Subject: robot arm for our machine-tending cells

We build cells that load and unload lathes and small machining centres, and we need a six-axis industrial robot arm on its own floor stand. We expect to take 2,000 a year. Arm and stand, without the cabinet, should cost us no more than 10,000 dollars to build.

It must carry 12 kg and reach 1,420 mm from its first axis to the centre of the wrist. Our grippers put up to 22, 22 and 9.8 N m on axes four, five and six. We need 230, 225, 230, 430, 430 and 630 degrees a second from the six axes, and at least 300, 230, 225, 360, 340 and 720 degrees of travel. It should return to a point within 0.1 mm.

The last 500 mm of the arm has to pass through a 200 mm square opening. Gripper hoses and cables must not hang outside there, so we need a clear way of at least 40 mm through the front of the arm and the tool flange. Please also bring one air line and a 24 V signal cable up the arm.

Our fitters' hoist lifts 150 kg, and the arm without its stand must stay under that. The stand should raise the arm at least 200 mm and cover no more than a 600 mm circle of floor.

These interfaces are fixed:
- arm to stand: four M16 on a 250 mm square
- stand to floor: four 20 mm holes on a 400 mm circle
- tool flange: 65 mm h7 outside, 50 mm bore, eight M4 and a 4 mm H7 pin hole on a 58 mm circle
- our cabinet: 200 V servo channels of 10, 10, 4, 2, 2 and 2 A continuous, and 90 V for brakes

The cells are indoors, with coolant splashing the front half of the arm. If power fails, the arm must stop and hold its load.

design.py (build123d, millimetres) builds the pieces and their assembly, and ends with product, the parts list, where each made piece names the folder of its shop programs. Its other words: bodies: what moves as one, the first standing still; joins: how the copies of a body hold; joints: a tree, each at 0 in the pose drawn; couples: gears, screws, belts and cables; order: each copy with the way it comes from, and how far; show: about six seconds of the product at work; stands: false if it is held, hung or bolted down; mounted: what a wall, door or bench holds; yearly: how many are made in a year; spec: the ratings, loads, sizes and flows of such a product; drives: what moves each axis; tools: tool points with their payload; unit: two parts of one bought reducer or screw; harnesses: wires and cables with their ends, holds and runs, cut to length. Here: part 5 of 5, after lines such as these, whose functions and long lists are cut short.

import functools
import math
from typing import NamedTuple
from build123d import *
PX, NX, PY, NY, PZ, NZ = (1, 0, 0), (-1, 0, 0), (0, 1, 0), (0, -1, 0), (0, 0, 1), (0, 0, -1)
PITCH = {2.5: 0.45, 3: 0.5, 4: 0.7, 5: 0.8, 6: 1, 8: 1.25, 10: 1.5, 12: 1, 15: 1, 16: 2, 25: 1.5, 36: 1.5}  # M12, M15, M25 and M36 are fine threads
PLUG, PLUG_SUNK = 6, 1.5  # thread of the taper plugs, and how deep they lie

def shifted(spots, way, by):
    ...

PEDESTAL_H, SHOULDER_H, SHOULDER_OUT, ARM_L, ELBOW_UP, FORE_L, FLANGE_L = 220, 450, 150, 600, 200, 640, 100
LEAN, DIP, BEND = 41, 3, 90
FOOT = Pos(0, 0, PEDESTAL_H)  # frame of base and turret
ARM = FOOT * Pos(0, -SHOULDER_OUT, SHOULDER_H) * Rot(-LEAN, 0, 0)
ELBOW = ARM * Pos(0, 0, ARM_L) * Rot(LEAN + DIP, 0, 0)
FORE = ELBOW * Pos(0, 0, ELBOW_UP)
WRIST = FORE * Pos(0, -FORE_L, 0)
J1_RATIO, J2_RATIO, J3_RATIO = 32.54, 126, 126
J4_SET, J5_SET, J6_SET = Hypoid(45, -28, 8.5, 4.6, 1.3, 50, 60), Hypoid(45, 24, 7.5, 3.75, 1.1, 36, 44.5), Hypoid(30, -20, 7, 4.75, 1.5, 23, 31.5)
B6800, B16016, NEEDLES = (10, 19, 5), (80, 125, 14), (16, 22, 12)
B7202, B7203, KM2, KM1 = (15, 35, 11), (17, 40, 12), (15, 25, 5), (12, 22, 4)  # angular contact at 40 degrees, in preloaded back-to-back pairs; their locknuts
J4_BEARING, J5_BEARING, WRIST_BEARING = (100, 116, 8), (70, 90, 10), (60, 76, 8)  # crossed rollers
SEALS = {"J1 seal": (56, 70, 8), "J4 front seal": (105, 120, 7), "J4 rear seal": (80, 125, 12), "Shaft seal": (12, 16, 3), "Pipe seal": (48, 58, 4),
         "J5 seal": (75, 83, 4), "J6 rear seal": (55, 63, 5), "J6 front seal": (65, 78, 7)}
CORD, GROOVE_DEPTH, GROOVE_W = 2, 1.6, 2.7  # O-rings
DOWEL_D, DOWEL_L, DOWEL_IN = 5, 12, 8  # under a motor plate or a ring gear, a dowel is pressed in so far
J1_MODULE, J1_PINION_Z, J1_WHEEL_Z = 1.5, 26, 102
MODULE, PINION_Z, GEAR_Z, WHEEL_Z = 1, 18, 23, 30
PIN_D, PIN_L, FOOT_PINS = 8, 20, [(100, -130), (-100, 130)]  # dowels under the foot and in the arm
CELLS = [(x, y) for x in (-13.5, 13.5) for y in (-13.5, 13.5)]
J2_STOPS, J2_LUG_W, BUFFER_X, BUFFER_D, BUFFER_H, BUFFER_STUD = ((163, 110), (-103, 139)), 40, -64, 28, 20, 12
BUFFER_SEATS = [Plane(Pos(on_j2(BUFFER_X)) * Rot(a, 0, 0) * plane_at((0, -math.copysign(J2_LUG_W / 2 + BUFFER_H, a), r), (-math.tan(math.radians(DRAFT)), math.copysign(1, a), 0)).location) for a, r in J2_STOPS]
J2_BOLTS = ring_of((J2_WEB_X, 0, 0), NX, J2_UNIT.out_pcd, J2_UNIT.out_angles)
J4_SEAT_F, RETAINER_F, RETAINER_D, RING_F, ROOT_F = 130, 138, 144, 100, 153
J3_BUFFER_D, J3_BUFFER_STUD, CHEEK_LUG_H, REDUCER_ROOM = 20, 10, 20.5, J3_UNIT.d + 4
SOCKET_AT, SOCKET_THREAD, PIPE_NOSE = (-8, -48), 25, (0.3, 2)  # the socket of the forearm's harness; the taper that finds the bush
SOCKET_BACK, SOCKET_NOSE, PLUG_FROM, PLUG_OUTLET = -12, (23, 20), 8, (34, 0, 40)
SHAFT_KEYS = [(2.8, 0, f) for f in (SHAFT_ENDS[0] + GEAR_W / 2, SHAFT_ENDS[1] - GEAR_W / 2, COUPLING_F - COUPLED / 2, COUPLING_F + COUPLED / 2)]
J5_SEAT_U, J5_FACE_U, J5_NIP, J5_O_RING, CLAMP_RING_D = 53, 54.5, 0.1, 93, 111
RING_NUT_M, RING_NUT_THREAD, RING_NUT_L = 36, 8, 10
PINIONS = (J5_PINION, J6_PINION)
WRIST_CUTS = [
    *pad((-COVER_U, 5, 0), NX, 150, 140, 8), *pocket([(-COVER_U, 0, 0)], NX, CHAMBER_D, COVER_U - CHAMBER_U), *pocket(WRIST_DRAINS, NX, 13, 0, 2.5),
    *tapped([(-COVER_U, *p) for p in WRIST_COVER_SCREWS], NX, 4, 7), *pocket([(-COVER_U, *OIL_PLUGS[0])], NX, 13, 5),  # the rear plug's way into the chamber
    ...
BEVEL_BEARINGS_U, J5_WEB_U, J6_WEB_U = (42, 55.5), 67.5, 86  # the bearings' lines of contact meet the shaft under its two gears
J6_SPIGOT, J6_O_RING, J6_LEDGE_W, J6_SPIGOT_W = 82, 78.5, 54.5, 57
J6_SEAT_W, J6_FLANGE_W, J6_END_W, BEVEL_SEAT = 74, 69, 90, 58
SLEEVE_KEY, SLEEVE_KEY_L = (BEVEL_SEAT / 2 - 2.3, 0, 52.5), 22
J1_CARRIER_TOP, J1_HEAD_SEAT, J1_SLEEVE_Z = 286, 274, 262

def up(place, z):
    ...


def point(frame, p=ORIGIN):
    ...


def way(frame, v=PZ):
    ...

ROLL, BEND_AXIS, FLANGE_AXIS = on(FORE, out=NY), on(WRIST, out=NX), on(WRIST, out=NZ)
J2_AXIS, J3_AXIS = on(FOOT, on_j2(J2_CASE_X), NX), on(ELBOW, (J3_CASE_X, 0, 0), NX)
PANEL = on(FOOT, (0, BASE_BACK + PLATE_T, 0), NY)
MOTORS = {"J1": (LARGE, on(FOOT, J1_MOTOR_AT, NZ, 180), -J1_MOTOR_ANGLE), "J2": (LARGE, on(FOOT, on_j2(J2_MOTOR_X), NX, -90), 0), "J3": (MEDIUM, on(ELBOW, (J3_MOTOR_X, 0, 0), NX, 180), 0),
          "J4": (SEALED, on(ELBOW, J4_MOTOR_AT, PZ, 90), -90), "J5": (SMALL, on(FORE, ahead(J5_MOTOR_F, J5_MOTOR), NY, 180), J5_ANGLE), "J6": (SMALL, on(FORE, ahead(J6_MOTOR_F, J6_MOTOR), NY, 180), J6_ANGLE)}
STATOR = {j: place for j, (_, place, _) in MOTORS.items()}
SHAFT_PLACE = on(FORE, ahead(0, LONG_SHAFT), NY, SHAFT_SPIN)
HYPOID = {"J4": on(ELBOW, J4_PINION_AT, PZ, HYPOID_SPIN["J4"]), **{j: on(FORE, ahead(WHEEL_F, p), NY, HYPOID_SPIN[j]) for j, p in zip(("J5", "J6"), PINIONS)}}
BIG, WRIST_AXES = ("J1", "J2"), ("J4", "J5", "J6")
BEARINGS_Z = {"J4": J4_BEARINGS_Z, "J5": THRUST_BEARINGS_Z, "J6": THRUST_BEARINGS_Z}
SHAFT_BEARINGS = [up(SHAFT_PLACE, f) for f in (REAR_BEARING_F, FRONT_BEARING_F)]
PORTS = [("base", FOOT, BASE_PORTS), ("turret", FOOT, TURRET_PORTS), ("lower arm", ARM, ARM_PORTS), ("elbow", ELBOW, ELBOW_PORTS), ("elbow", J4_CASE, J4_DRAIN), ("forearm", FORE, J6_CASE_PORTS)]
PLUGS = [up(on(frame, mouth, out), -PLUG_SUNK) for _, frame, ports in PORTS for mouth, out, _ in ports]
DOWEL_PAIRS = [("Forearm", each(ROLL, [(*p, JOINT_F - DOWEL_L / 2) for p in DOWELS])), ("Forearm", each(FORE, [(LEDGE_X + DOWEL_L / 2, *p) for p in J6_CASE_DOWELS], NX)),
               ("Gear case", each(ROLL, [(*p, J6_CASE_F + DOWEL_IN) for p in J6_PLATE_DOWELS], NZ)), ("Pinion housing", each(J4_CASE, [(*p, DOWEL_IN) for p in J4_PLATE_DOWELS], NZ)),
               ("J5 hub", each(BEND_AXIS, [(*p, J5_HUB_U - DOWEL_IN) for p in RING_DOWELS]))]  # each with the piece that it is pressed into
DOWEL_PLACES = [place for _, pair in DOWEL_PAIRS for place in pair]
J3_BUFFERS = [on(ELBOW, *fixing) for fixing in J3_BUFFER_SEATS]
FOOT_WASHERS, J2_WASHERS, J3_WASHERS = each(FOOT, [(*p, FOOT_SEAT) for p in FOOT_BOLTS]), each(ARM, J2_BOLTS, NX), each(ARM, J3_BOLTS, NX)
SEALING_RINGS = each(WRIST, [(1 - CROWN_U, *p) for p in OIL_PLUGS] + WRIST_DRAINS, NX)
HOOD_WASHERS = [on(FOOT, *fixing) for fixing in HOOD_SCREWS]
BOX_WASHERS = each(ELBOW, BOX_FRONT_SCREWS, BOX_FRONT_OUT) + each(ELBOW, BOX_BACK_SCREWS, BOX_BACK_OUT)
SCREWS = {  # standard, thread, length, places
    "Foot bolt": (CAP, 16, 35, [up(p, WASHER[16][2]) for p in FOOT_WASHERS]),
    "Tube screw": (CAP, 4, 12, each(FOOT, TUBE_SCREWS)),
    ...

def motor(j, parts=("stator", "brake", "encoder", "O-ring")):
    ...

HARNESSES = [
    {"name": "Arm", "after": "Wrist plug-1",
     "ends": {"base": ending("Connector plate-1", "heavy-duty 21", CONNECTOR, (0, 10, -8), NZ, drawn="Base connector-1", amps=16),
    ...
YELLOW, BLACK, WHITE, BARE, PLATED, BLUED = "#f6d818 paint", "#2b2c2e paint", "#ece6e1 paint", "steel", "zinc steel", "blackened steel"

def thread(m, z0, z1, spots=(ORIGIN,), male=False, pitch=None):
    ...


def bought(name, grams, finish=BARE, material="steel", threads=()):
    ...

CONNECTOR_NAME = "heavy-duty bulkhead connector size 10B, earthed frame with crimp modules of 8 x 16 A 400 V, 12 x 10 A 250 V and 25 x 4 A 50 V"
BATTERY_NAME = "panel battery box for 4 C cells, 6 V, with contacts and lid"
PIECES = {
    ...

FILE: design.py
    **{f"{name} bearing {ring}": bought("{}, {} x {} x {}".format(kind, *size), grams) for name, kind, size, weights in (
        ("Pinion", "angular contact ball bearing 7202 B, for matched pairs", B7202, (13, 33)), ("Bevel", "angular contact ball bearing 7203 B, for matched pairs", B7203, (19, 47)),
        ("Tail", "ball bearing 16016 C3", B16016, (270, 330))) for ring, grams in zip(("inner", "outer"), weights)},
    "Needle bearing": bought("drawn cup needle roller bearing HK1612, 16 x 22 x 12", 12), "Pinion nut": bought("locknut DIN 981 KM 2, M15 x 1", 10, threads=thread(KM2[0], 0, KM2[2])),
    "Bevel shim": bought("shim ring DIN 988 17 x 24 x 0.5", 0.9), "Bevel spacer": bought("support washer DIN 988 S 17 x 24 x 1.5, chosen for the preload", 2.7),
    "J4 O-ring": {"bought": f"ORING {J4_BEARING[1]}x{CORD}"}, "J5 O-ring": {"bought": f"ORING {J5_O_RING}x{CORD}"}, "J6 O-ring": {"bought": f"ORING {J6_O_RING}x{CORD}"},
    **{f"{name} bearing {ring}": bought("crossed roller bearing RA{}08, {} x {} x {}".format(size[0], *size), grams) for name, size, grams in (("J4", J4_BEARING, 80), ("Wrist", WRIST_BEARING, 45)) for ring in ("inner", "outer")},
    **{f"J5 bearing {ring}": bought("crossed roller bearing SX011814, {} x {} x {}, preloaded".format(*J5_BEARING), grams) for ring, grams in (("inner", 90), ("outer", 110))},
    **{name: bought("lip seal {} x {} x {}".format(*size), round((size[1] ** 2 - size[0] ** 2) * size[2] / 900, 1), "black rubber", "rubber NBR") for name, size in SEALS.items()},
    "J1 pinion washer": bought("hardened washer 6.4 x 24 x 3", 10), "Gear washer": bought("washer 3.2 x 12 x 1.5", 1.2), "Wheel washer": bought("washer 5.3 x 18 x 1.5", 2.7),
    "Hood washer": {"bought": "ISO7089 M6", "finish": BLUED}, "Box washer": {"bought": "ISO7089 M4", "finish": BLUED},
    "Foot washer": {"bought": "ISO7089 M16", "finish": BLUED}, "Output washer": {"bought": "ISO7089 M10", "finish": BLUED}, "Large dowel": {"bought": f"ISO2338 {PIN_D}x{PIN_L}"},
    "Earth washer": bought("serrated lock washer DIN 6798 A 4.3", 0.2, PLATED),

    "Wrist socket": bought("circular panel socket, insert 16-26 of 26 x 7.5 A 600 V, IP67, M25 x 1.5 neck, potted back", 38, "nickel", "aluminium",
                           thread(SOCKET_THREAD, 0, -8, male=True) + thread(SOCKET_NOSE[0], PLUG_FROM - 2, SOCKET_NOSE[1], male=True, pitch=1)),
    "Wrist plug": bought("circular angled plug, insert 16-26 of 26 x 7.5 A 600 V, IP67, with a seal for four cables", 60, "black plastic", "aluminium", thread(SOCKET_NOSE[0], PLUG_FROM, SOCKET_NOSE[1], pitch=1)),
    "Shaft key": bought("parallel key DIN 6885 A 2 x 2 x 6", 0.2), "Sleeve key": bought(f"parallel key DIN 6885 A 4 x 4 x {SLEEVE_KEY_L}", 2.6),
    "Lifting eye": bought("eye bolt JIS B 1168 M10", 60, PLATED, threads=thread(10, 0, -18, male=True)),
    "J2 buffer": bought("polyurethane stop buffer 28 x 20, 92 Shore A, on a steel plate with M8 stud", 30, "#e6c81e plastic", "TPU", thread(8, 0, -BUFFER_STUD, male=True)),
    "J3 buffer": bought("polyurethane stop buffer 20 x 20, 92 Shore A, on a steel plate with M6 stud", 14, "black rubber", "TPU", thread(6, 0, -J3_BUFFER_STUD, male=True)),
    "Taper plug": bought("taper screw plug M6 x 1, hexagon socket, with sealing coat", 1, YELLOW, threads=thread(PLUG, 0, -PLUG, male=True)),
    "Sealing ring": bought("sealing ring DIN 7603 A 6 x 10 x 1", 0.4, "copper", "copper"), "Dowel": {"bought": f"ISO2338 {DOWEL_D}x{DOWEL_L}"},
    "Sight glass": bought("oil sight glass M16 with its seal", 8, "black plastic", "aluminium", thread(16, 0, -6, male=True)),
    "Base connector": bought(CONNECTOR_NAME, 260, "dark grey paint", "aluminium"),
    "Battery box": bought(BATTERY_NAME, 70, "black plastic", "ABS", thread(4, 3, -9)), "Battery lid": bought(BATTERY_NAME, 20, "black plastic", "ABS"), "Cell": bought("alkaline cell LR14, 1.5 V", 68),
    "Air fitting": bought("bulkhead push-in fitting for 6 mm hose, M12 x 1", 18, "nickel", "brass", thread(12, 0, -12, male=True, pitch=1)),
    "Fuse holder": bought("panel fuse holder M12 x 1 with fuse 5 x 20, 0.5 A", 8, "black plastic", "PBT-GF30", thread(12, 0, -12, male=True, pitch=1)),
    "Tool socket": bought("panel socket M12, 8 poles, 30 V 2 A", 20, "nickel", "brass", thread(12, 0, -12, male=True, pitch=1)),
}
PIECES["Ring nut"]["threads"] = thread(RING_NUT_M, 0, RING_NUT_THREAD, male=True)
PIECES["Wrist housing"]["threads"] = [{"male": False, "d": cut.d, "pitch": PITCH[cut.d], "from": list(cut.at), "to": list(shifted([cut.at], cut.out, -cut.depth)[0])} for cut in WRIST_CUTS if cut.kind == "thread"]


# ---------------------------------------------------------------- bodies, joints and order

SETS = {"Taper plug": PLUGS, "Sealing ring": SEALING_RINGS, "Dowel": DOWEL_PLACES, "Foot washer": FOOT_WASHERS, "Output washer": J2_WASHERS + J3_WASHERS,
        "J2 buffer": [FOOT * p.location for p in BUFFER_SEATS], "J3 buffer": J3_BUFFERS, "Shaft key": SHAFT_KEYS, "Needle bearing": PINIONS, "Ring nut": PINIONS, "Pinion nut": WRIST_AXES, "Shaft seal": SHAFT_BEARINGS,
        "Hood washer": HOOD_WASHERS, "Box washer": BOX_WASHERS, "Cell": CELLS, **{name: screw[3] for name, screw in SCREWS.items()}}


def copies(*names):
    """Full names: the whole set of a name, or else its first copy."""
    return [copy for name in names for copy in ([name] if name.rpartition("-")[2].isdigit() else [f"{name}-{k + 1}" for k in range(len(SETS.get(name, [name])))])]


def plugs(body):
    return [copy for copy, owner in zip(copies("Taper plug"), (owner for owner, _, ports in PORTS for _ in ports)) if owner == body]


def bearing(name, *numbers, rings=("inner", "outer")):
    return [f"{name} bearing {ring}-{k}" for k in numbers for ring in rings]


inner, outer = (functools.partial(bearing, rings=[ring]) for ring in ("inner", "outer"))


def dowels(*pieces):
    return [f"Dowel-{2 * k + n}" for k, (piece, _) in enumerate(DOWEL_PAIRS) if piece in pieces for n in (1, 2)]


def end(kind, k):
    return [f"{kind} washer-{k}", f"{kind} screw-{k}"]


BODIES = {
    "base": copies("Floor plate", "Column", "Top plate", "Base", "J1 reducer carrier"),
    "turret": copies("Turret", "J1 reducer case", "J1 case O-ring", "J1 seal", "J1 case bolt", "J1 stop bolt", *motor("J1"), "J1 motor screw", *motor("J2"), "J2 motor screw", "J2 reducer case", "J2 case O-ring",
                     "J2 case screw", *plugs("turret"), "J2 buffer", "Hood", "Hood washer", "Hood screw", "Lifting eye", "Mark plate", "Mark screw", "Turret bracket-1", "Turret bracket-2", "Turret bracket screw"),
    "lower arm": copies("Lower arm", "J2 reducer carrier", "J2 carrier O-ring", "J2 output bolt", "J3 reducer carrier", "J3 carrier O-ring", "J3 output bolt", "Output washer", "Large dowel-3", "Large dowel-4",
                        *plugs("lower arm"), "J2 cap", "J3 cap", "Cap screw", "Cable guard", "Guard screw"),
    "elbow": copies("Elbow housing", "J3 reducer case", "J3 case O-ring", "J3 case screw", *motor("J3"), "J3 motor screw", "J3 buffer", "Elbow bracket", "Elbow bracket screw", "Elbow lid", "Lid screw",
                    "Air fitting-2", "Tool socket", "Box cover", "Box washer", "Box front screw", "Box back screw", "Back cover", "Back cover screw", "Guide pipe", *motor("J4"), "J4 motor screw", "Pinion housing",
                    *plugs("elbow"), "Wrist socket", "Wrist plug", "Shim-1", "J4 O-ring", *outer("Tail", 1), *dowels("Pinion housing"),
                    "J4 motor plate", "J4 unit screw", *outer("Pinion", 1, 2), *outer("J4", 1), "J4 retainer", "Retainer screw", "J4 front seal", "J4 rear seal"),
    "forearm": copies("Forearm", "J4 hub", "J4 ring gear", *inner("J4", 1), "Root screw", "Motor cover", "Motor cover screw", "Pipe bush", *motor("J5"), "J5 motor screw", *motor("J6"), "J6 motor screw", "Gear case",
                      "J6 motor plate", "Gear case screw", *outer("Shaft", 1, 2), "Wrist housing", "Wrist bolt", "Wrist inner bolt", *outer("Pinion", 3, 4, 5, 6), "Shim-2", "Shim-3", "Ring nut", "Needle bearing",
                      "J4 shim", *inner("Tail", 1), "Cover gasket", "Cover seal", "Pipe seal", *plugs("forearm"), *dowels("Forearm", "Gear case"),
                      *outer("J5", 1), "J5 clamp ring", "J5 O-ring", "Clamp ring screw", "J5 seal", "Gasket", "Wrist cover", "Wrist cover screw", "Sealing ring", "Oil plug", "Drain plug", "Sight glass", "Shaft seal"),
    "wrist": copies("Wrist casing", "J5 hub", *inner("J5", 1), "J5 ring gear", "J5 ring screw", *outer("Bevel", 1, 2), "Casing screw", "J6 rear seal", "J6 clamp ring", "J6 housing", "J6 housing screw",
                    "J6 front seal", *outer("Wrist", 1), "J5 shim", "J6 O-ring", *dowels("J5 hub")),
    "flange": copies("Output sleeve", *inner("Wrist", 1), "Locknut", "Sleeve key", "Bevel wheel", "J6 shim"),
    "J1 centre gear": copies("J1 centre gear", "J1 wheel", "J1 wheel screw"),
    "J1 rotor": copies("Large rotor-1", "J1 pinion", "J1 pinion washer", "J1 pinion screw"),
    "J2 rotor": copies("Large rotor-2", "J2 input gear", "J2 input screw"),
    "J3 rotor": copies("Medium rotor", "J3 input gear", "J3 input screw"),
    "J4 rotor": ["Small rotor-1", "Pinion-1", *end("Gear", 1)],
    "J5 rotor": ["Small rotor-2", "Pinion-2", *end("Gear", 2)],
    "J6 rotor": ["Small rotor-3", "Gear-1", *end("Gear", 3)],
    **{f"{j} pinion": [f"{j} hypoid pinion-1", f"Wheel-{k}", f"Pinion nut-{k}", *end("Wheel", k), *inner("Pinion", 2 * k - 1, 2 * k), *["J4 spacer-1"] * (j == "J4")] for k, j in enumerate(WRIST_AXES, 1)},
    "long shaft": copies("Long shaft", "Stub shaft", "Coupling body", "Coupling cap", "Coupling screw", "Gear-2", "Pinion-3", "Shaft key", "Spacer-1", "Spacer-2", *end("Gear", 4), *end("Gear", 5), *inner("Shaft", 1, 2)),
    "bevel shaft": ["Bevel shaft-1", "Bevel spacer-1", "Bevel shim-1", "Bevel shim-2", "J6 ring gear-1", "Bevel nut-1", *inner("Bevel", 1, 2)],
}


def hinge(name, on_body, place, axis=PZ, moves=None, travel=None, drawn=0):
    """travel is counted as the controller does, and drawn is where the axis stands in it."""
    return {"name": name, "type": "hinge", "on": on_body, "moves": moves or name, "at": point(place), "axis": way(place, axis), **({"range": [v - drawn for v in travel]} if travel else {})}


def put(frame, side, travel, *names):
    return {"put": [n for name in names for n in ([name] if name[0] == "@" else copies(name))], "from": way(frame, side), "travel": travel}


def put_round(frame, moves, *names, **words):
    """moves: (way, distance), from its place outward."""
    return {"put": put(frame, PZ, 0, *names)["put"], "path": [[far * v for v in way(frame, side)] for side, far in moves], **words}


def first(*names):
    return {"put": copies(*names)}


def drive_in(*names):
    """Screws come along their own axes."""
    steps = []
    for name in names:
        kind, _, k = copies(name)[0].rpartition("-")
        steps.append(put(SCREWS[kind][3][int(k) - 1], PZ, SCREWS[kind][2] + 30, name))
    return steps


def lay_on(name):
    return [put(place, PZ, 20, copy) for place, copy in zip(SETS[name], copies(name))]


def group(name, *steps):
    return {"group": name, "steps": list(steps)}


def geared_motor(j, *parts):
    """A motor with its O-ring, its gear and, last, the screw in its shaft."""
    return group(f"{j} motor", first(*motor(j, ("stator", "brake", "encoder", "rotor"))), *(put(STATOR[j], PZ, 50, part) for part in (*motor(j, ["O-ring"]), *parts[:-1])), *drive_in(parts[-1]))


def reducer_steps(j, axis, dowel):
    return [group(f"{j} reducer", first(f"{j} reducer case", f"{j} reducer carrier"), put(axis, NZ, 30, f"{j} case O-ring"), put(axis, PZ, 30, f"{j} carrier O-ring", dowel)),
            put(axis, PZ, 150, f"@{j} reducer"), *drive_in(f"{j} case screw")]


def pinion_steps(j, k, gears):
    """The pinion is screwed into its ring gear for the last of its way."""
    return [put(WRIST, PY, 200, f"Needle bearing-{k - 1}"), put(WRIST, PY, 70, f"Shim-{k}"),
            group(f"{j} pinion", first(f"{j} hypoid pinion"), put(WRIST, PY, 60, *bearing("Pinion", 2 * k)), put(WRIST, PY, 50, *bearing("Pinion", 2 * k - 1)), put(WRIST, PY, 40, f"Pinion nut-{k}")),
            put_round(WRIST, [(PY, 7 * gears.lead), (PY, 210)], f"@{j} pinion", lead=math.copysign(gears.lead, gears.offset), at=point(HYPOID[j])), put(WRIST, PY, 50, f"Ring nut-{k - 1}")]


ORDER = [
    first("Floor plate"), put(FOOT, PZ, 50, "Column"), put(FOOT, PZ, 50, "Top plate"), put(FOOT, PZ, 30, "Large dowel-1", "Large dowel-2"), put(FOOT, PZ, 50, "Base"), put(FOOT, PZ, 30, "Foot washer"), *drive_in("Foot bolt"),
    put(FOOT, PZ, 60, "Stop block"), *drive_in("Stop screw"), put(FOOT, PZ, 30, "Tube O-ring"), put(FOOT, PZ, 100, "Cable tube"), *drive_in("Tube screw"),
    group("J1 reducer", first("J1 reducer carrier", "J1 reducer case", "J1 centre gear"), put(FOOT, NZ, 20, "J1 carrier O-ring"), put(FOOT, PZ, 40, "J1 case O-ring")),
    put(FOOT, PZ, 130, "@J1 reducer"), *drive_in("J1 carrier bolt"), put(FOOT, PZ, 50, "J1 wheel"), *drive_in("J1 wheel screw"),
    group("turret", first("Turret"), put(FOOT, NZ, 60, "J1 seal"), *drive_in("J1 stop bolt"), put(FOOT, PZ, 60, "Lifting eye"), put(FOOT, NX, 20, "Mark plate"), *drive_in("Mark screw"),
          *lay_on("J2 buffer"), put(FOOT, PX, 80, "Turret bracket-1"), *drive_in("Turret bracket screw-1", "Turret bracket screw-2")),
    put(FOOT, PZ, 80, "@turret"), *drive_in("J1 case bolt"), put(FOOT, PZ, 280, "Turret bracket-2"), *drive_in("Turret bracket screw-3", "Turret bracket screw-4"),
    *reducer_steps("J2", J2_AXIS, "Large dowel-3"), geared_motor("J2", "J2 input gear", "J2 input screw"), put(FOOT, PX, 260, "@J2 motor"), *drive_in("J2 motor screw"),
    geared_motor("J1", "J1 pinion", "J1 pinion washer", "J1 pinion screw"), put_round(FOOT, [(PZ, 60), (PX, 200)], "@J1 motor"), *drive_in("J1 motor screw"),
    put(ARM, NX, 150, "Lower arm"), put(ARM, NX, 80, *copies("Output washer")[:len(J2_BOLTS)]), *drive_in("J2 output bolt"),
    group("J4 drive", first("Pinion housing"), put(ELBOW, PZ, 30, "Shim-1"), put(ELBOW, PZ, 30, *bearing("Pinion", 2)), put(ELBOW, PZ, 100, "J4 hypoid pinion"), put(ELBOW, NZ, 100, "J4 spacer"), put(ELBOW, NZ, 60, *bearing("Pinion", 1)),
          put(ELBOW, NZ, 50, "Pinion nut-1"), put(ELBOW, NZ, 40, "Wheel-1"), put(ELBOW, NZ, 30, "Wheel washer-1"), *drive_in("Wheel screw-1"), put(ELBOW, NZ, 20, *dowels("Pinion housing")), put(ELBOW, NZ, 20, "J4 motor plate"),
          geared_motor("J4", "Pinion-1", *end("Gear", 1)), put(ELBOW, NZ, 50, "@J4 motor"),
          put(STATOR["J4"], NZ, 120, "J4 motor screw-1", "J4 motor screw-3", "J4 motor screw-4"), put_round(STATOR["J4"], [(NZ, 30), (NX, 60)], "J4 motor screw-2")),
    group("elbow", first("Elbow housing"), put(ROLL, PZ, 40, *bearing("J4", 1)), put(ROLL, PZ, 120, "J4 hub"), put(ROLL, NZ, 220, "J4 shim"), put(ROLL, NZ, 220, "J4 ring gear"),
          *reducer_steps("J3", J3_AXIS, "Large dowel-4"), geared_motor("J3", "J3 input gear", "J3 input screw"), put(ELBOW, PX, 240, "@J3 motor"), *drive_in("J3 motor screw"), *lay_on("J3 buffer"),
          put(ELBOW, NZ, 240, "@J4 drive") | {"aside": {copy: [3 * v for v in way(ROLL)] for copy in copies("J4 hub", "J4 shim", "J4 ring gear", *bearing("J4", 1))}},  # the hub stands forward until the pinion is in
          *drive_in("J4 unit screw"), put(ROLL, PZ, 40, "J4 O-ring"), put(ROLL, PZ, 30, "J4 retainer"), *drive_in("Retainer screw"), put(ROLL, PZ, 30, "J4 front seal"), put(ROLL, PZ, 30, "Forearm"), *drive_in("Root screw"),
          put(ROLL, NZ, 170, *bearing("Tail", 1)), put(ROLL, NZ, 150, "J4 rear seal"), put(ELBOW, NX, 60, "Elbow bracket"), *drive_in("Elbow bracket screw")),
    put(ARM, PX, 80, "@elbow"), put(ARM, NX, 80, *copies("Output washer")[len(J2_BOLTS):]), *drive_in("J3 output bolt"),
    put(ROLL, PZ, 30, "Pipe bush"),
    group("guide pipe", first("Back cover"), put(ROLL, PZ, 60, "Guide pipe"), put(ROLL, NZ, 30, "Wrist socket")), put(ROLL, NZ, 520, "@guide pipe"), *drive_in("Back cover screw"), put(ROLL, NZ, 30, "Wrist plug"),
    # The harnesses are laid here, while the forearm is empty. The arm's is tied to the guard, and wired to the lid and the panel, before these go on
    put(ROLL, PZ, 40, "Shaft seal-2"), put(ROLL, PZ, 40, *bearing("Shaft", 2)), group("long shaft", first("Long shaft"), put(SHAFT_PLACE, PX, 20, "Shaft key-2")), put_round(FORE, [(PY, 30), (NX, 120)], "@long shaft"),
    put(ROLL, PZ, 30, "Spacer-2"), put(ROLL, PZ, 30, "Pinion-3"), put(ROLL, PZ, 20, "Gear washer-5"), *drive_in("Gear screw-5"), put(ROLL, PZ, 20, "Dowel-1", "Dowel-2"), put(FORE, NX, 90, "Dowel-3", "Dowel-4"),
    group("J6 output", first("J6 housing"), put(FLANGE_AXIS, NZ, 20, "J6 O-ring"), put(FLANGE_AXIS, NZ, 30, *bearing("Wrist", 1)), put(FLANGE_AXIS, PZ, 80, "Output sleeve"), put(FLANGE_AXIS, PZ, 30, "J6 front seal"),
          put(FLANGE_AXIS, NZ, 60, "J6 shim"), put_round(FLANGE_AXIS, [(PX, 4), (NZ, 60)], "Sleeve key"), put(FLANGE_AXIS, NZ, 60, "J6 clamp ring"), put(FLANGE_AXIS, NZ, 60, "Bevel wheel"), put(FLANGE_AXIS, NZ, 30, "Locknut")),
    group("J5 clamp", first("J5 clamp ring"), put(BEND_AXIS, NZ, 20, "J5 seal"), put(BEND_AXIS, PZ, 20, "J5 O-ring")), group("J5 hub", first("J5 hub"), put(BEND_AXIS, PZ, 20, *dowels("J5 hub"))),
    group("wrist", first("Wrist housing"), put(WRIST, PY, 20, "Pipe seal"), put(BEND_AXIS, NZ, 100, *bearing("J5", 1)), put(BEND_AXIS, NZ, 100, "@J5 clamp"), *drive_in("Clamp ring screw"),
          put(BEND_AXIS, NZ, 110, "@J5 hub"), put(BEND_AXIS, NZ, 100, *bearing("Bevel", 1)), put(BEND_AXIS, NZ, 100, "Bevel shim-1"), put(BEND_AXIS, NZ, 130, "Bevel shaft"), put(BEND_AXIS, PZ, 70, "Bevel spacer"),
          put(BEND_AXIS, PZ, 70, *bearing("Bevel", 2)), put(BEND_AXIS, PZ, 60, "J5 shim"), put(BEND_AXIS, PZ, 60, "J5 ring gear"), *drive_in("J5 ring screw"),
          put(BEND_AXIS, PZ, 60, "Bevel shim-2"), put(BEND_AXIS, PZ, 60, "J6 ring gear"), put(BEND_AXIS, PZ, 30, "Bevel nut"),
          *pinion_steps("J5", 2, J5_SET), *pinion_steps("J6", 3, J6_SET),
          put(WRIST, PY, 40, "Wheel-2", "Wheel-3"), put(WRIST, PY, 30, "Wheel washer-2", "Wheel washer-3"), *drive_in("Wheel screw-2", "Wheel screw-3"),
          put(BEND_AXIS, NZ, 100, "Wrist casing"), *drive_in("Casing screw"), put(FLANGE_AXIS, PZ, 60, "J6 rear seal"), put(FLANGE_AXIS, PZ, 60, "@J6 output"), *drive_in("J6 housing screw"),
          put(BEND_AXIS, PZ, 30, "Gasket"), put(BEND_AXIS, PZ, 30, "Wrist cover"), *lay_on("Sealing ring"), *drive_in("Wrist cover screw", "Oil plug", "Drain plug"), put(BEND_AXIS, PZ, 30, "Sight glass")),
    put(ROLL, PZ, 60, "@wrist"), *drive_in("Wrist bolt", "Wrist inner bolt"),
    # Both motors go in through the cover with the wrist in place, and come out the same way
    geared_motor("J5", "Pinion-2", *end("Gear", 2)), put_round(FORE, [(PY, 30), (NX, 120)], "@J5 motor"), put_round(FORE, [(PY, 110), (NX, 120)], "J5 motor screw"),
    group("J6 drive", first("Gear case"), put(ROLL, NZ, 50, "Shaft seal-1"), put(ROLL, NZ, 50, *bearing("Shaft", 1)), group("stub shaft", first("Stub shaft"), put(SHAFT_PLACE, PX, 20, "Shaft key-1")), put(ROLL, PZ, 60, "@stub shaft"),
          put(ROLL, NZ, 40, "Spacer-1"), put(ROLL, NZ, 40, "Gear-2"), put(ROLL, NZ, 30, "Gear washer-4"), *drive_in("Gear screw-4"), put(ROLL, NZ, 20, *dowels("Gear case")), put(ROLL, NZ, 20, "J6 motor plate"),
          geared_motor("J6", "Gear-1", *end("Gear", 3)), put(ROLL, NZ, 50, "@J6 motor"), *drive_in("J6 motor screw")),
    put(FORE, NX, 120, "@J6 drive"), put(FORE, NX, 90, "Gear case screw"),
    put_round(SHAFT_PLACE, [(PX, 60)], "Coupling body", turn={"at": point(SHAFT_PLACE), "axis": way(SHAFT_PLACE), "angle": 180}),  # it is laid on the shafts and turned behind them
    put(SHAFT_PLACE, PX, 60, "Shaft key-3", "Shaft key-4"), put(SHAFT_PLACE, PX, 60, "Coupling cap"), put(SHAFT_PLACE, PX, 60, "Coupling screw"),
    *lay_on("Taper plug"), put(ARM, NX, 100, "J2 cap", "J3 cap"), *drive_in("Cap screw"),
    group("lid", first("Elbow lid"), put(ELBOW, PZ, 50, "Air fitting-2", "Tool socket")), put(ELBOW, PY, 140, "@lid"), *drive_in("Lid screw"),
    put(ARM, NX, 60, "Cable guard"), *drive_in("Guard screw"),
    group("panel", first("Connector plate"), put(PANEL, NZ, 30, "Base connector"), put(PANEL, NZ, 70, "Battery box"), *drive_in("Connector screw"), put(PANEL, NZ, 110, "Air fitting-1", "Fuse holder"),
          put(PANEL, PZ, 80, "Base bracket"), *drive_in("Base bracket screw"), put(PANEL, PZ, 130, "Earth washer-2", "Earth washer-3"), *drive_in("Panel earth screw-2", "Panel earth screw-3")),
    put(PANEL, NZ, 160, "@panel"), *drive_in("Panel screw", "Earth screw"), put(PANEL, NZ, 50, "Earth washer-1"), *drive_in("Panel earth screw-1"),
    put(FORE, NX, 60, "Cover gasket"), group("motor cover", first("Motor cover"), put(ROLL, PZ, 20, "Cover seal")), put(FORE, NX, 60, "@motor cover"), *drive_in("Motor cover screw"),
    put(ELBOW, NZ, 150, "Box cover"), *lay_on("Box washer"), *drive_in("Box front screw", "Box back screw"),
    put(FOOT, PX, 260, "Hood"), *lay_on("Hood washer"), *drive_in(*copies("Hood screw")), put(PANEL, NZ, 150, "Cell"), put(PANEL, NZ, 100, "Battery lid"), *drive_in("Battery screw"),
]
PRESSED = [("J1 seal", "Turret"), ("J4 front seal", "J4 retainer"), ("J4 rear seal", "Elbow housing"), ("J5 seal", "J5 clamp ring"), ("J6 rear seal", "Wrist casing"), ("J6 front seal", "J6 housing"),
           ("Guide pipe", "Back cover"), ("Pipe bush", "Forearm"), ("Shaft seal-1", "Gear case"), ("Shaft seal-2", "Forearm"), *((dowel, DOWEL_PAIRS[k // 2][0]) for k, dowel in enumerate(copies("Dowel"))),
           ("Pipe seal", "Wrist housing"), *zip(outer("Shaft", 1, 2), ("Gear case", "Forearm")), ("J6 ring gear", "Bevel shaft"), ("Bevel wheel", "Output sleeve"),
           *((f"Large dowel-{k}", piece) for k, piece in enumerate(("Top plate", "Top plate", "J2 reducer carrier", "J3 reducer carrier"), 1)), *((cup, "Wrist housing") for cup in copies("Needle bearing"))]
# Threads that turn with a shaft, or that end in the oil or in the sealed forearm, go in with threadlocker
LOCKED = [("J1 pinion screw", "Large rotor-1"), ("J2 input screw", "Large rotor-2"), ("J3 input screw", "Medium rotor"), ("Locknut", "Output sleeve"), ("Bevel nut", "Bevel shaft"),
          *zip(copies("Gear screw"), ("Small rotor-1", "Small rotor-2", "Small rotor-3", "Stub shaft", "Long shaft")),
          *zip(copies("Wheel screw"), (f"{j} hypoid pinion" for j in WRIST_AXES)),
          *zip(copies("Pinion nut"), (f"{j} hypoid pinion" for j in WRIST_AXES)), *((nut, "Wrist housing") for nut in copies("Ring nut")),
          *((screw, piece) for name, piece in (("J1 wheel screw", "J1 centre gear"), ("J5 ring screw", "J5 hub"), ("Root screw", "Forearm"), ("J5 motor screw", "Forearm"), ("Wrist bolt", "Forearm"),
                                               ("Coupling screw", "Coupling body")) for screw in copies(name))]
# Anaerobic flange sealant closes the metal joints of the gear rooms and the forearm; the foam seal is self-adhesive
SEALANT = [("J4 motor plate", "Pinion housing"), ("Pinion housing", "Elbow housing"), ("Back cover", "Elbow housing"), ("J4 hub", "Forearm"), ("J6 motor plate", "Gear case"), ("Wrist housing", "Forearm"),
           ("J5 hub", "Wrist casing"), ("Cover seal", "Motor cover")]
SPUR = -WHEEL_Z / PINION_Z
ROBOT_GRAMS, PEDESTAL_GRAMS, PAYLOAD = 130000, 46000, 12

product = {
    "name": "Six-axis hollow-wrist industrial robot, 12 kg, 1420 mm",
    "yearly": 2000,
    "pieces": PIECES,
    "bodies": BODIES,
    "joins": [["Column-1", "Floor plate-1", "weld"], ["Top plate-1", "Column-1", "weld"], *([*copies(*pair), "press"] for pair in PRESSED), *([*copies(*pair), "glue"] for pair in LOCKED + SEALANT),
              *([*copies(f"Coupling {half}", shaft), "clamp"] for half in ("body", "cap") for shaft in ("Stub shaft", "Long shaft"))],
    "joints": [
        hinge("J1", "base", up(FOOT, 250), PZ, "turret", (-170, 170)),
        hinge("J2", "turret", up(J2_AXIS, 18), NZ, "lower arm", (-100, 160), -LEAN),
        hinge("J3", "lower arm", up(J3_AXIS, 12), PZ, "elbow", (-70, 185), -LEAN - DIP),  # against the lower arm; with J2, over 445 degrees against the horizon
        hinge("J4", "elbow", up(ROLL, J4_SEAT_F + 4), PZ, "forearm", (-200, 200)),
        hinge("J5", "forearm", up(BEND_AXIS, J5_SEAT_U + J5_BEARING[2] / 2), PZ, "wrist", (-190, 190), -BEND),
        hinge("J6", "wrist", up(FLANGE_AXIS, J6_SEAT_W - 4), PZ, "flange", (-450, 450)),
        hinge("J1 centre gear", "base", up(FOOT, J1_HEAD_SEAT)),
        *(hinge(f"{j} rotor", body, STATOR[j]) for j, body in zip(MOTORS, ("turret", "turret", "elbow", "elbow", "forearm", "forearm"))),
        *(hinge(f"{j} pinion", body, up(HYPOID[j], BEARINGS_Z[j][0] + 4)) for j, body in zip(WRIST_AXES, ("elbow", "forearm", "forearm"))),
        hinge("long shaft", "forearm", SHAFT_BEARINGS[0]),
        hinge("bevel shaft", "wrist", up(BEND_AXIS, BEVEL_BEARINGS_U[1]))],
    "couples": [
        {"follows": "J1 centre gear", "drive": "J1", "ratio": 1 - J1_RATIO, "between": copies("J1 centre gear", "J1 reducer case"), "unit": True},  # counted against the base, and the rotor against the turret
        {"follows": "J1 rotor", "drive": "J1 centre gear", "ratio": J1_WHEEL_Z / J1_PINION_Z * J1_RATIO / (J1_RATIO - 1), "between": copies("J1 pinion", "J1 wheel")},
        {"follows": "J2 rotor", "drive": "J2", "ratio": -J2_RATIO, "between": copies("J2 input gear", "J2 reducer carrier"), "unit": True},
        {"follows": "J3 rotor", "drive": "J3", "ratio": -J3_RATIO, "between": copies("J3 input gear", "J3 reducer carrier"), "unit": True},
        {"follows": "J4 pinion", "drive": "J4", "ratio": J4_SET.teeth, "between": copies("J4 hypoid pinion", "J4 ring gear")},
        {"follows": "J4 rotor", "drive": "J4 pinion", "ratio": SPUR, "between": ["Pinion-1", "Wheel-1"]},
        {"follows": "J5 pinion", "drive": "J5", "ratio": -J5_SET.teeth, "between": copies("J5 hypoid pinion", "J5 ring gear")},
        {"follows": "J5 rotor", "drive": "J5 pinion", "ratio": SPUR, "between": ["Pinion-2", "Wheel-2"]},
        {"follows": "bevel shaft", "drive": "J6", "ratio": -1, "between": copies("Bevel shaft", "Bevel wheel")},
        {"follows": "J6 pinion", "drive": "bevel shaft", "ratio": -J6_SET.teeth, "between": copies("J6 hypoid pinion", "J6 ring gear")},  # it also turns as J5 bends, to hold J6 still
        {"follows": "long shaft", "drive": "J6 pinion", "ratio": SPUR, "between": ["Pinion-3", "Wheel-3"]},
        {"follows": "J6 rotor", "drive": "long shaft", "ratio": -1, "between": ["Gear-1", "Gear-2"]}],
    # J1 to J3 are limited by their reducers. The wrist motors give 0.65 and 2 N m; at a friction of 0.08 the hypoids pass 61, 57 and 66% of it, and each spur pair 98%.
    # Bearings and seals take 2 N m more. The rated load may put 22, 22 and 9.8 N m on these axes.
    # At full stretch J2 bears 480 N m: its motor holds 600 on 10 A, and the reducer's peak leaves 770 for speeding up.
    "drives": [{"joint": j, "by": motor(j, ("stator", "rotor")), "rated": rated, "peak": peak, "speed": speed, "brake": True, **({"with": "J5"} if j == "J6" else {})}
               for j, rated, peak, speed in (("J1", 490, 1225, 230), ("J2", 500, 1250, 225), ("J3", 245, 612, 230), ("J4", 27, 87, 430), ("J5", 25, 82, 430), ("J6", 18, 60, 630))],
    "tools": [{"on": "Output sleeve-1", "at": point(up(FLANGE_AXIS, FLANGE_L)), "payload_kg": PAYLOAD}],
    "harnesses": HARNESSES,
    "order": ORDER,
    "show": [
        {"move": {"J1": -60, "J2": 75, "J3": 40, "J5": 35, "J6": -120}, "seconds": 1.4},
        {"move": {"J2": 35, "J3": 45, "J5": 0}, "seconds": 0.8},
        {"move": {"J1": 65, "J4": 90, "J5": 45, "J6": 340}, "seconds": 1.4},
        {"move": {"J2": 80, "J3": 85, "J4": 0, "J5": 90}, "seconds": 1},
        {"move": {j: 0 for j in MOTORS}, "seconds": 1.4}],
    "stands": False,
    "mounted": ["Floor plate-1"],
    "spec": {"grams": ROBOT_GRAMS + PEDESTAL_GRAMS, "volts": 200, "watts": 1000,  # the mean over a working cycle
             "mates": [["Output sleeve-1", "PCD 58"], ["Base-1", "holes 250"]],
             "loads": [{"on": "Output sleeve-1", "newtons": 10 * PAYLOAD, "way": list(NZ)}]},
}
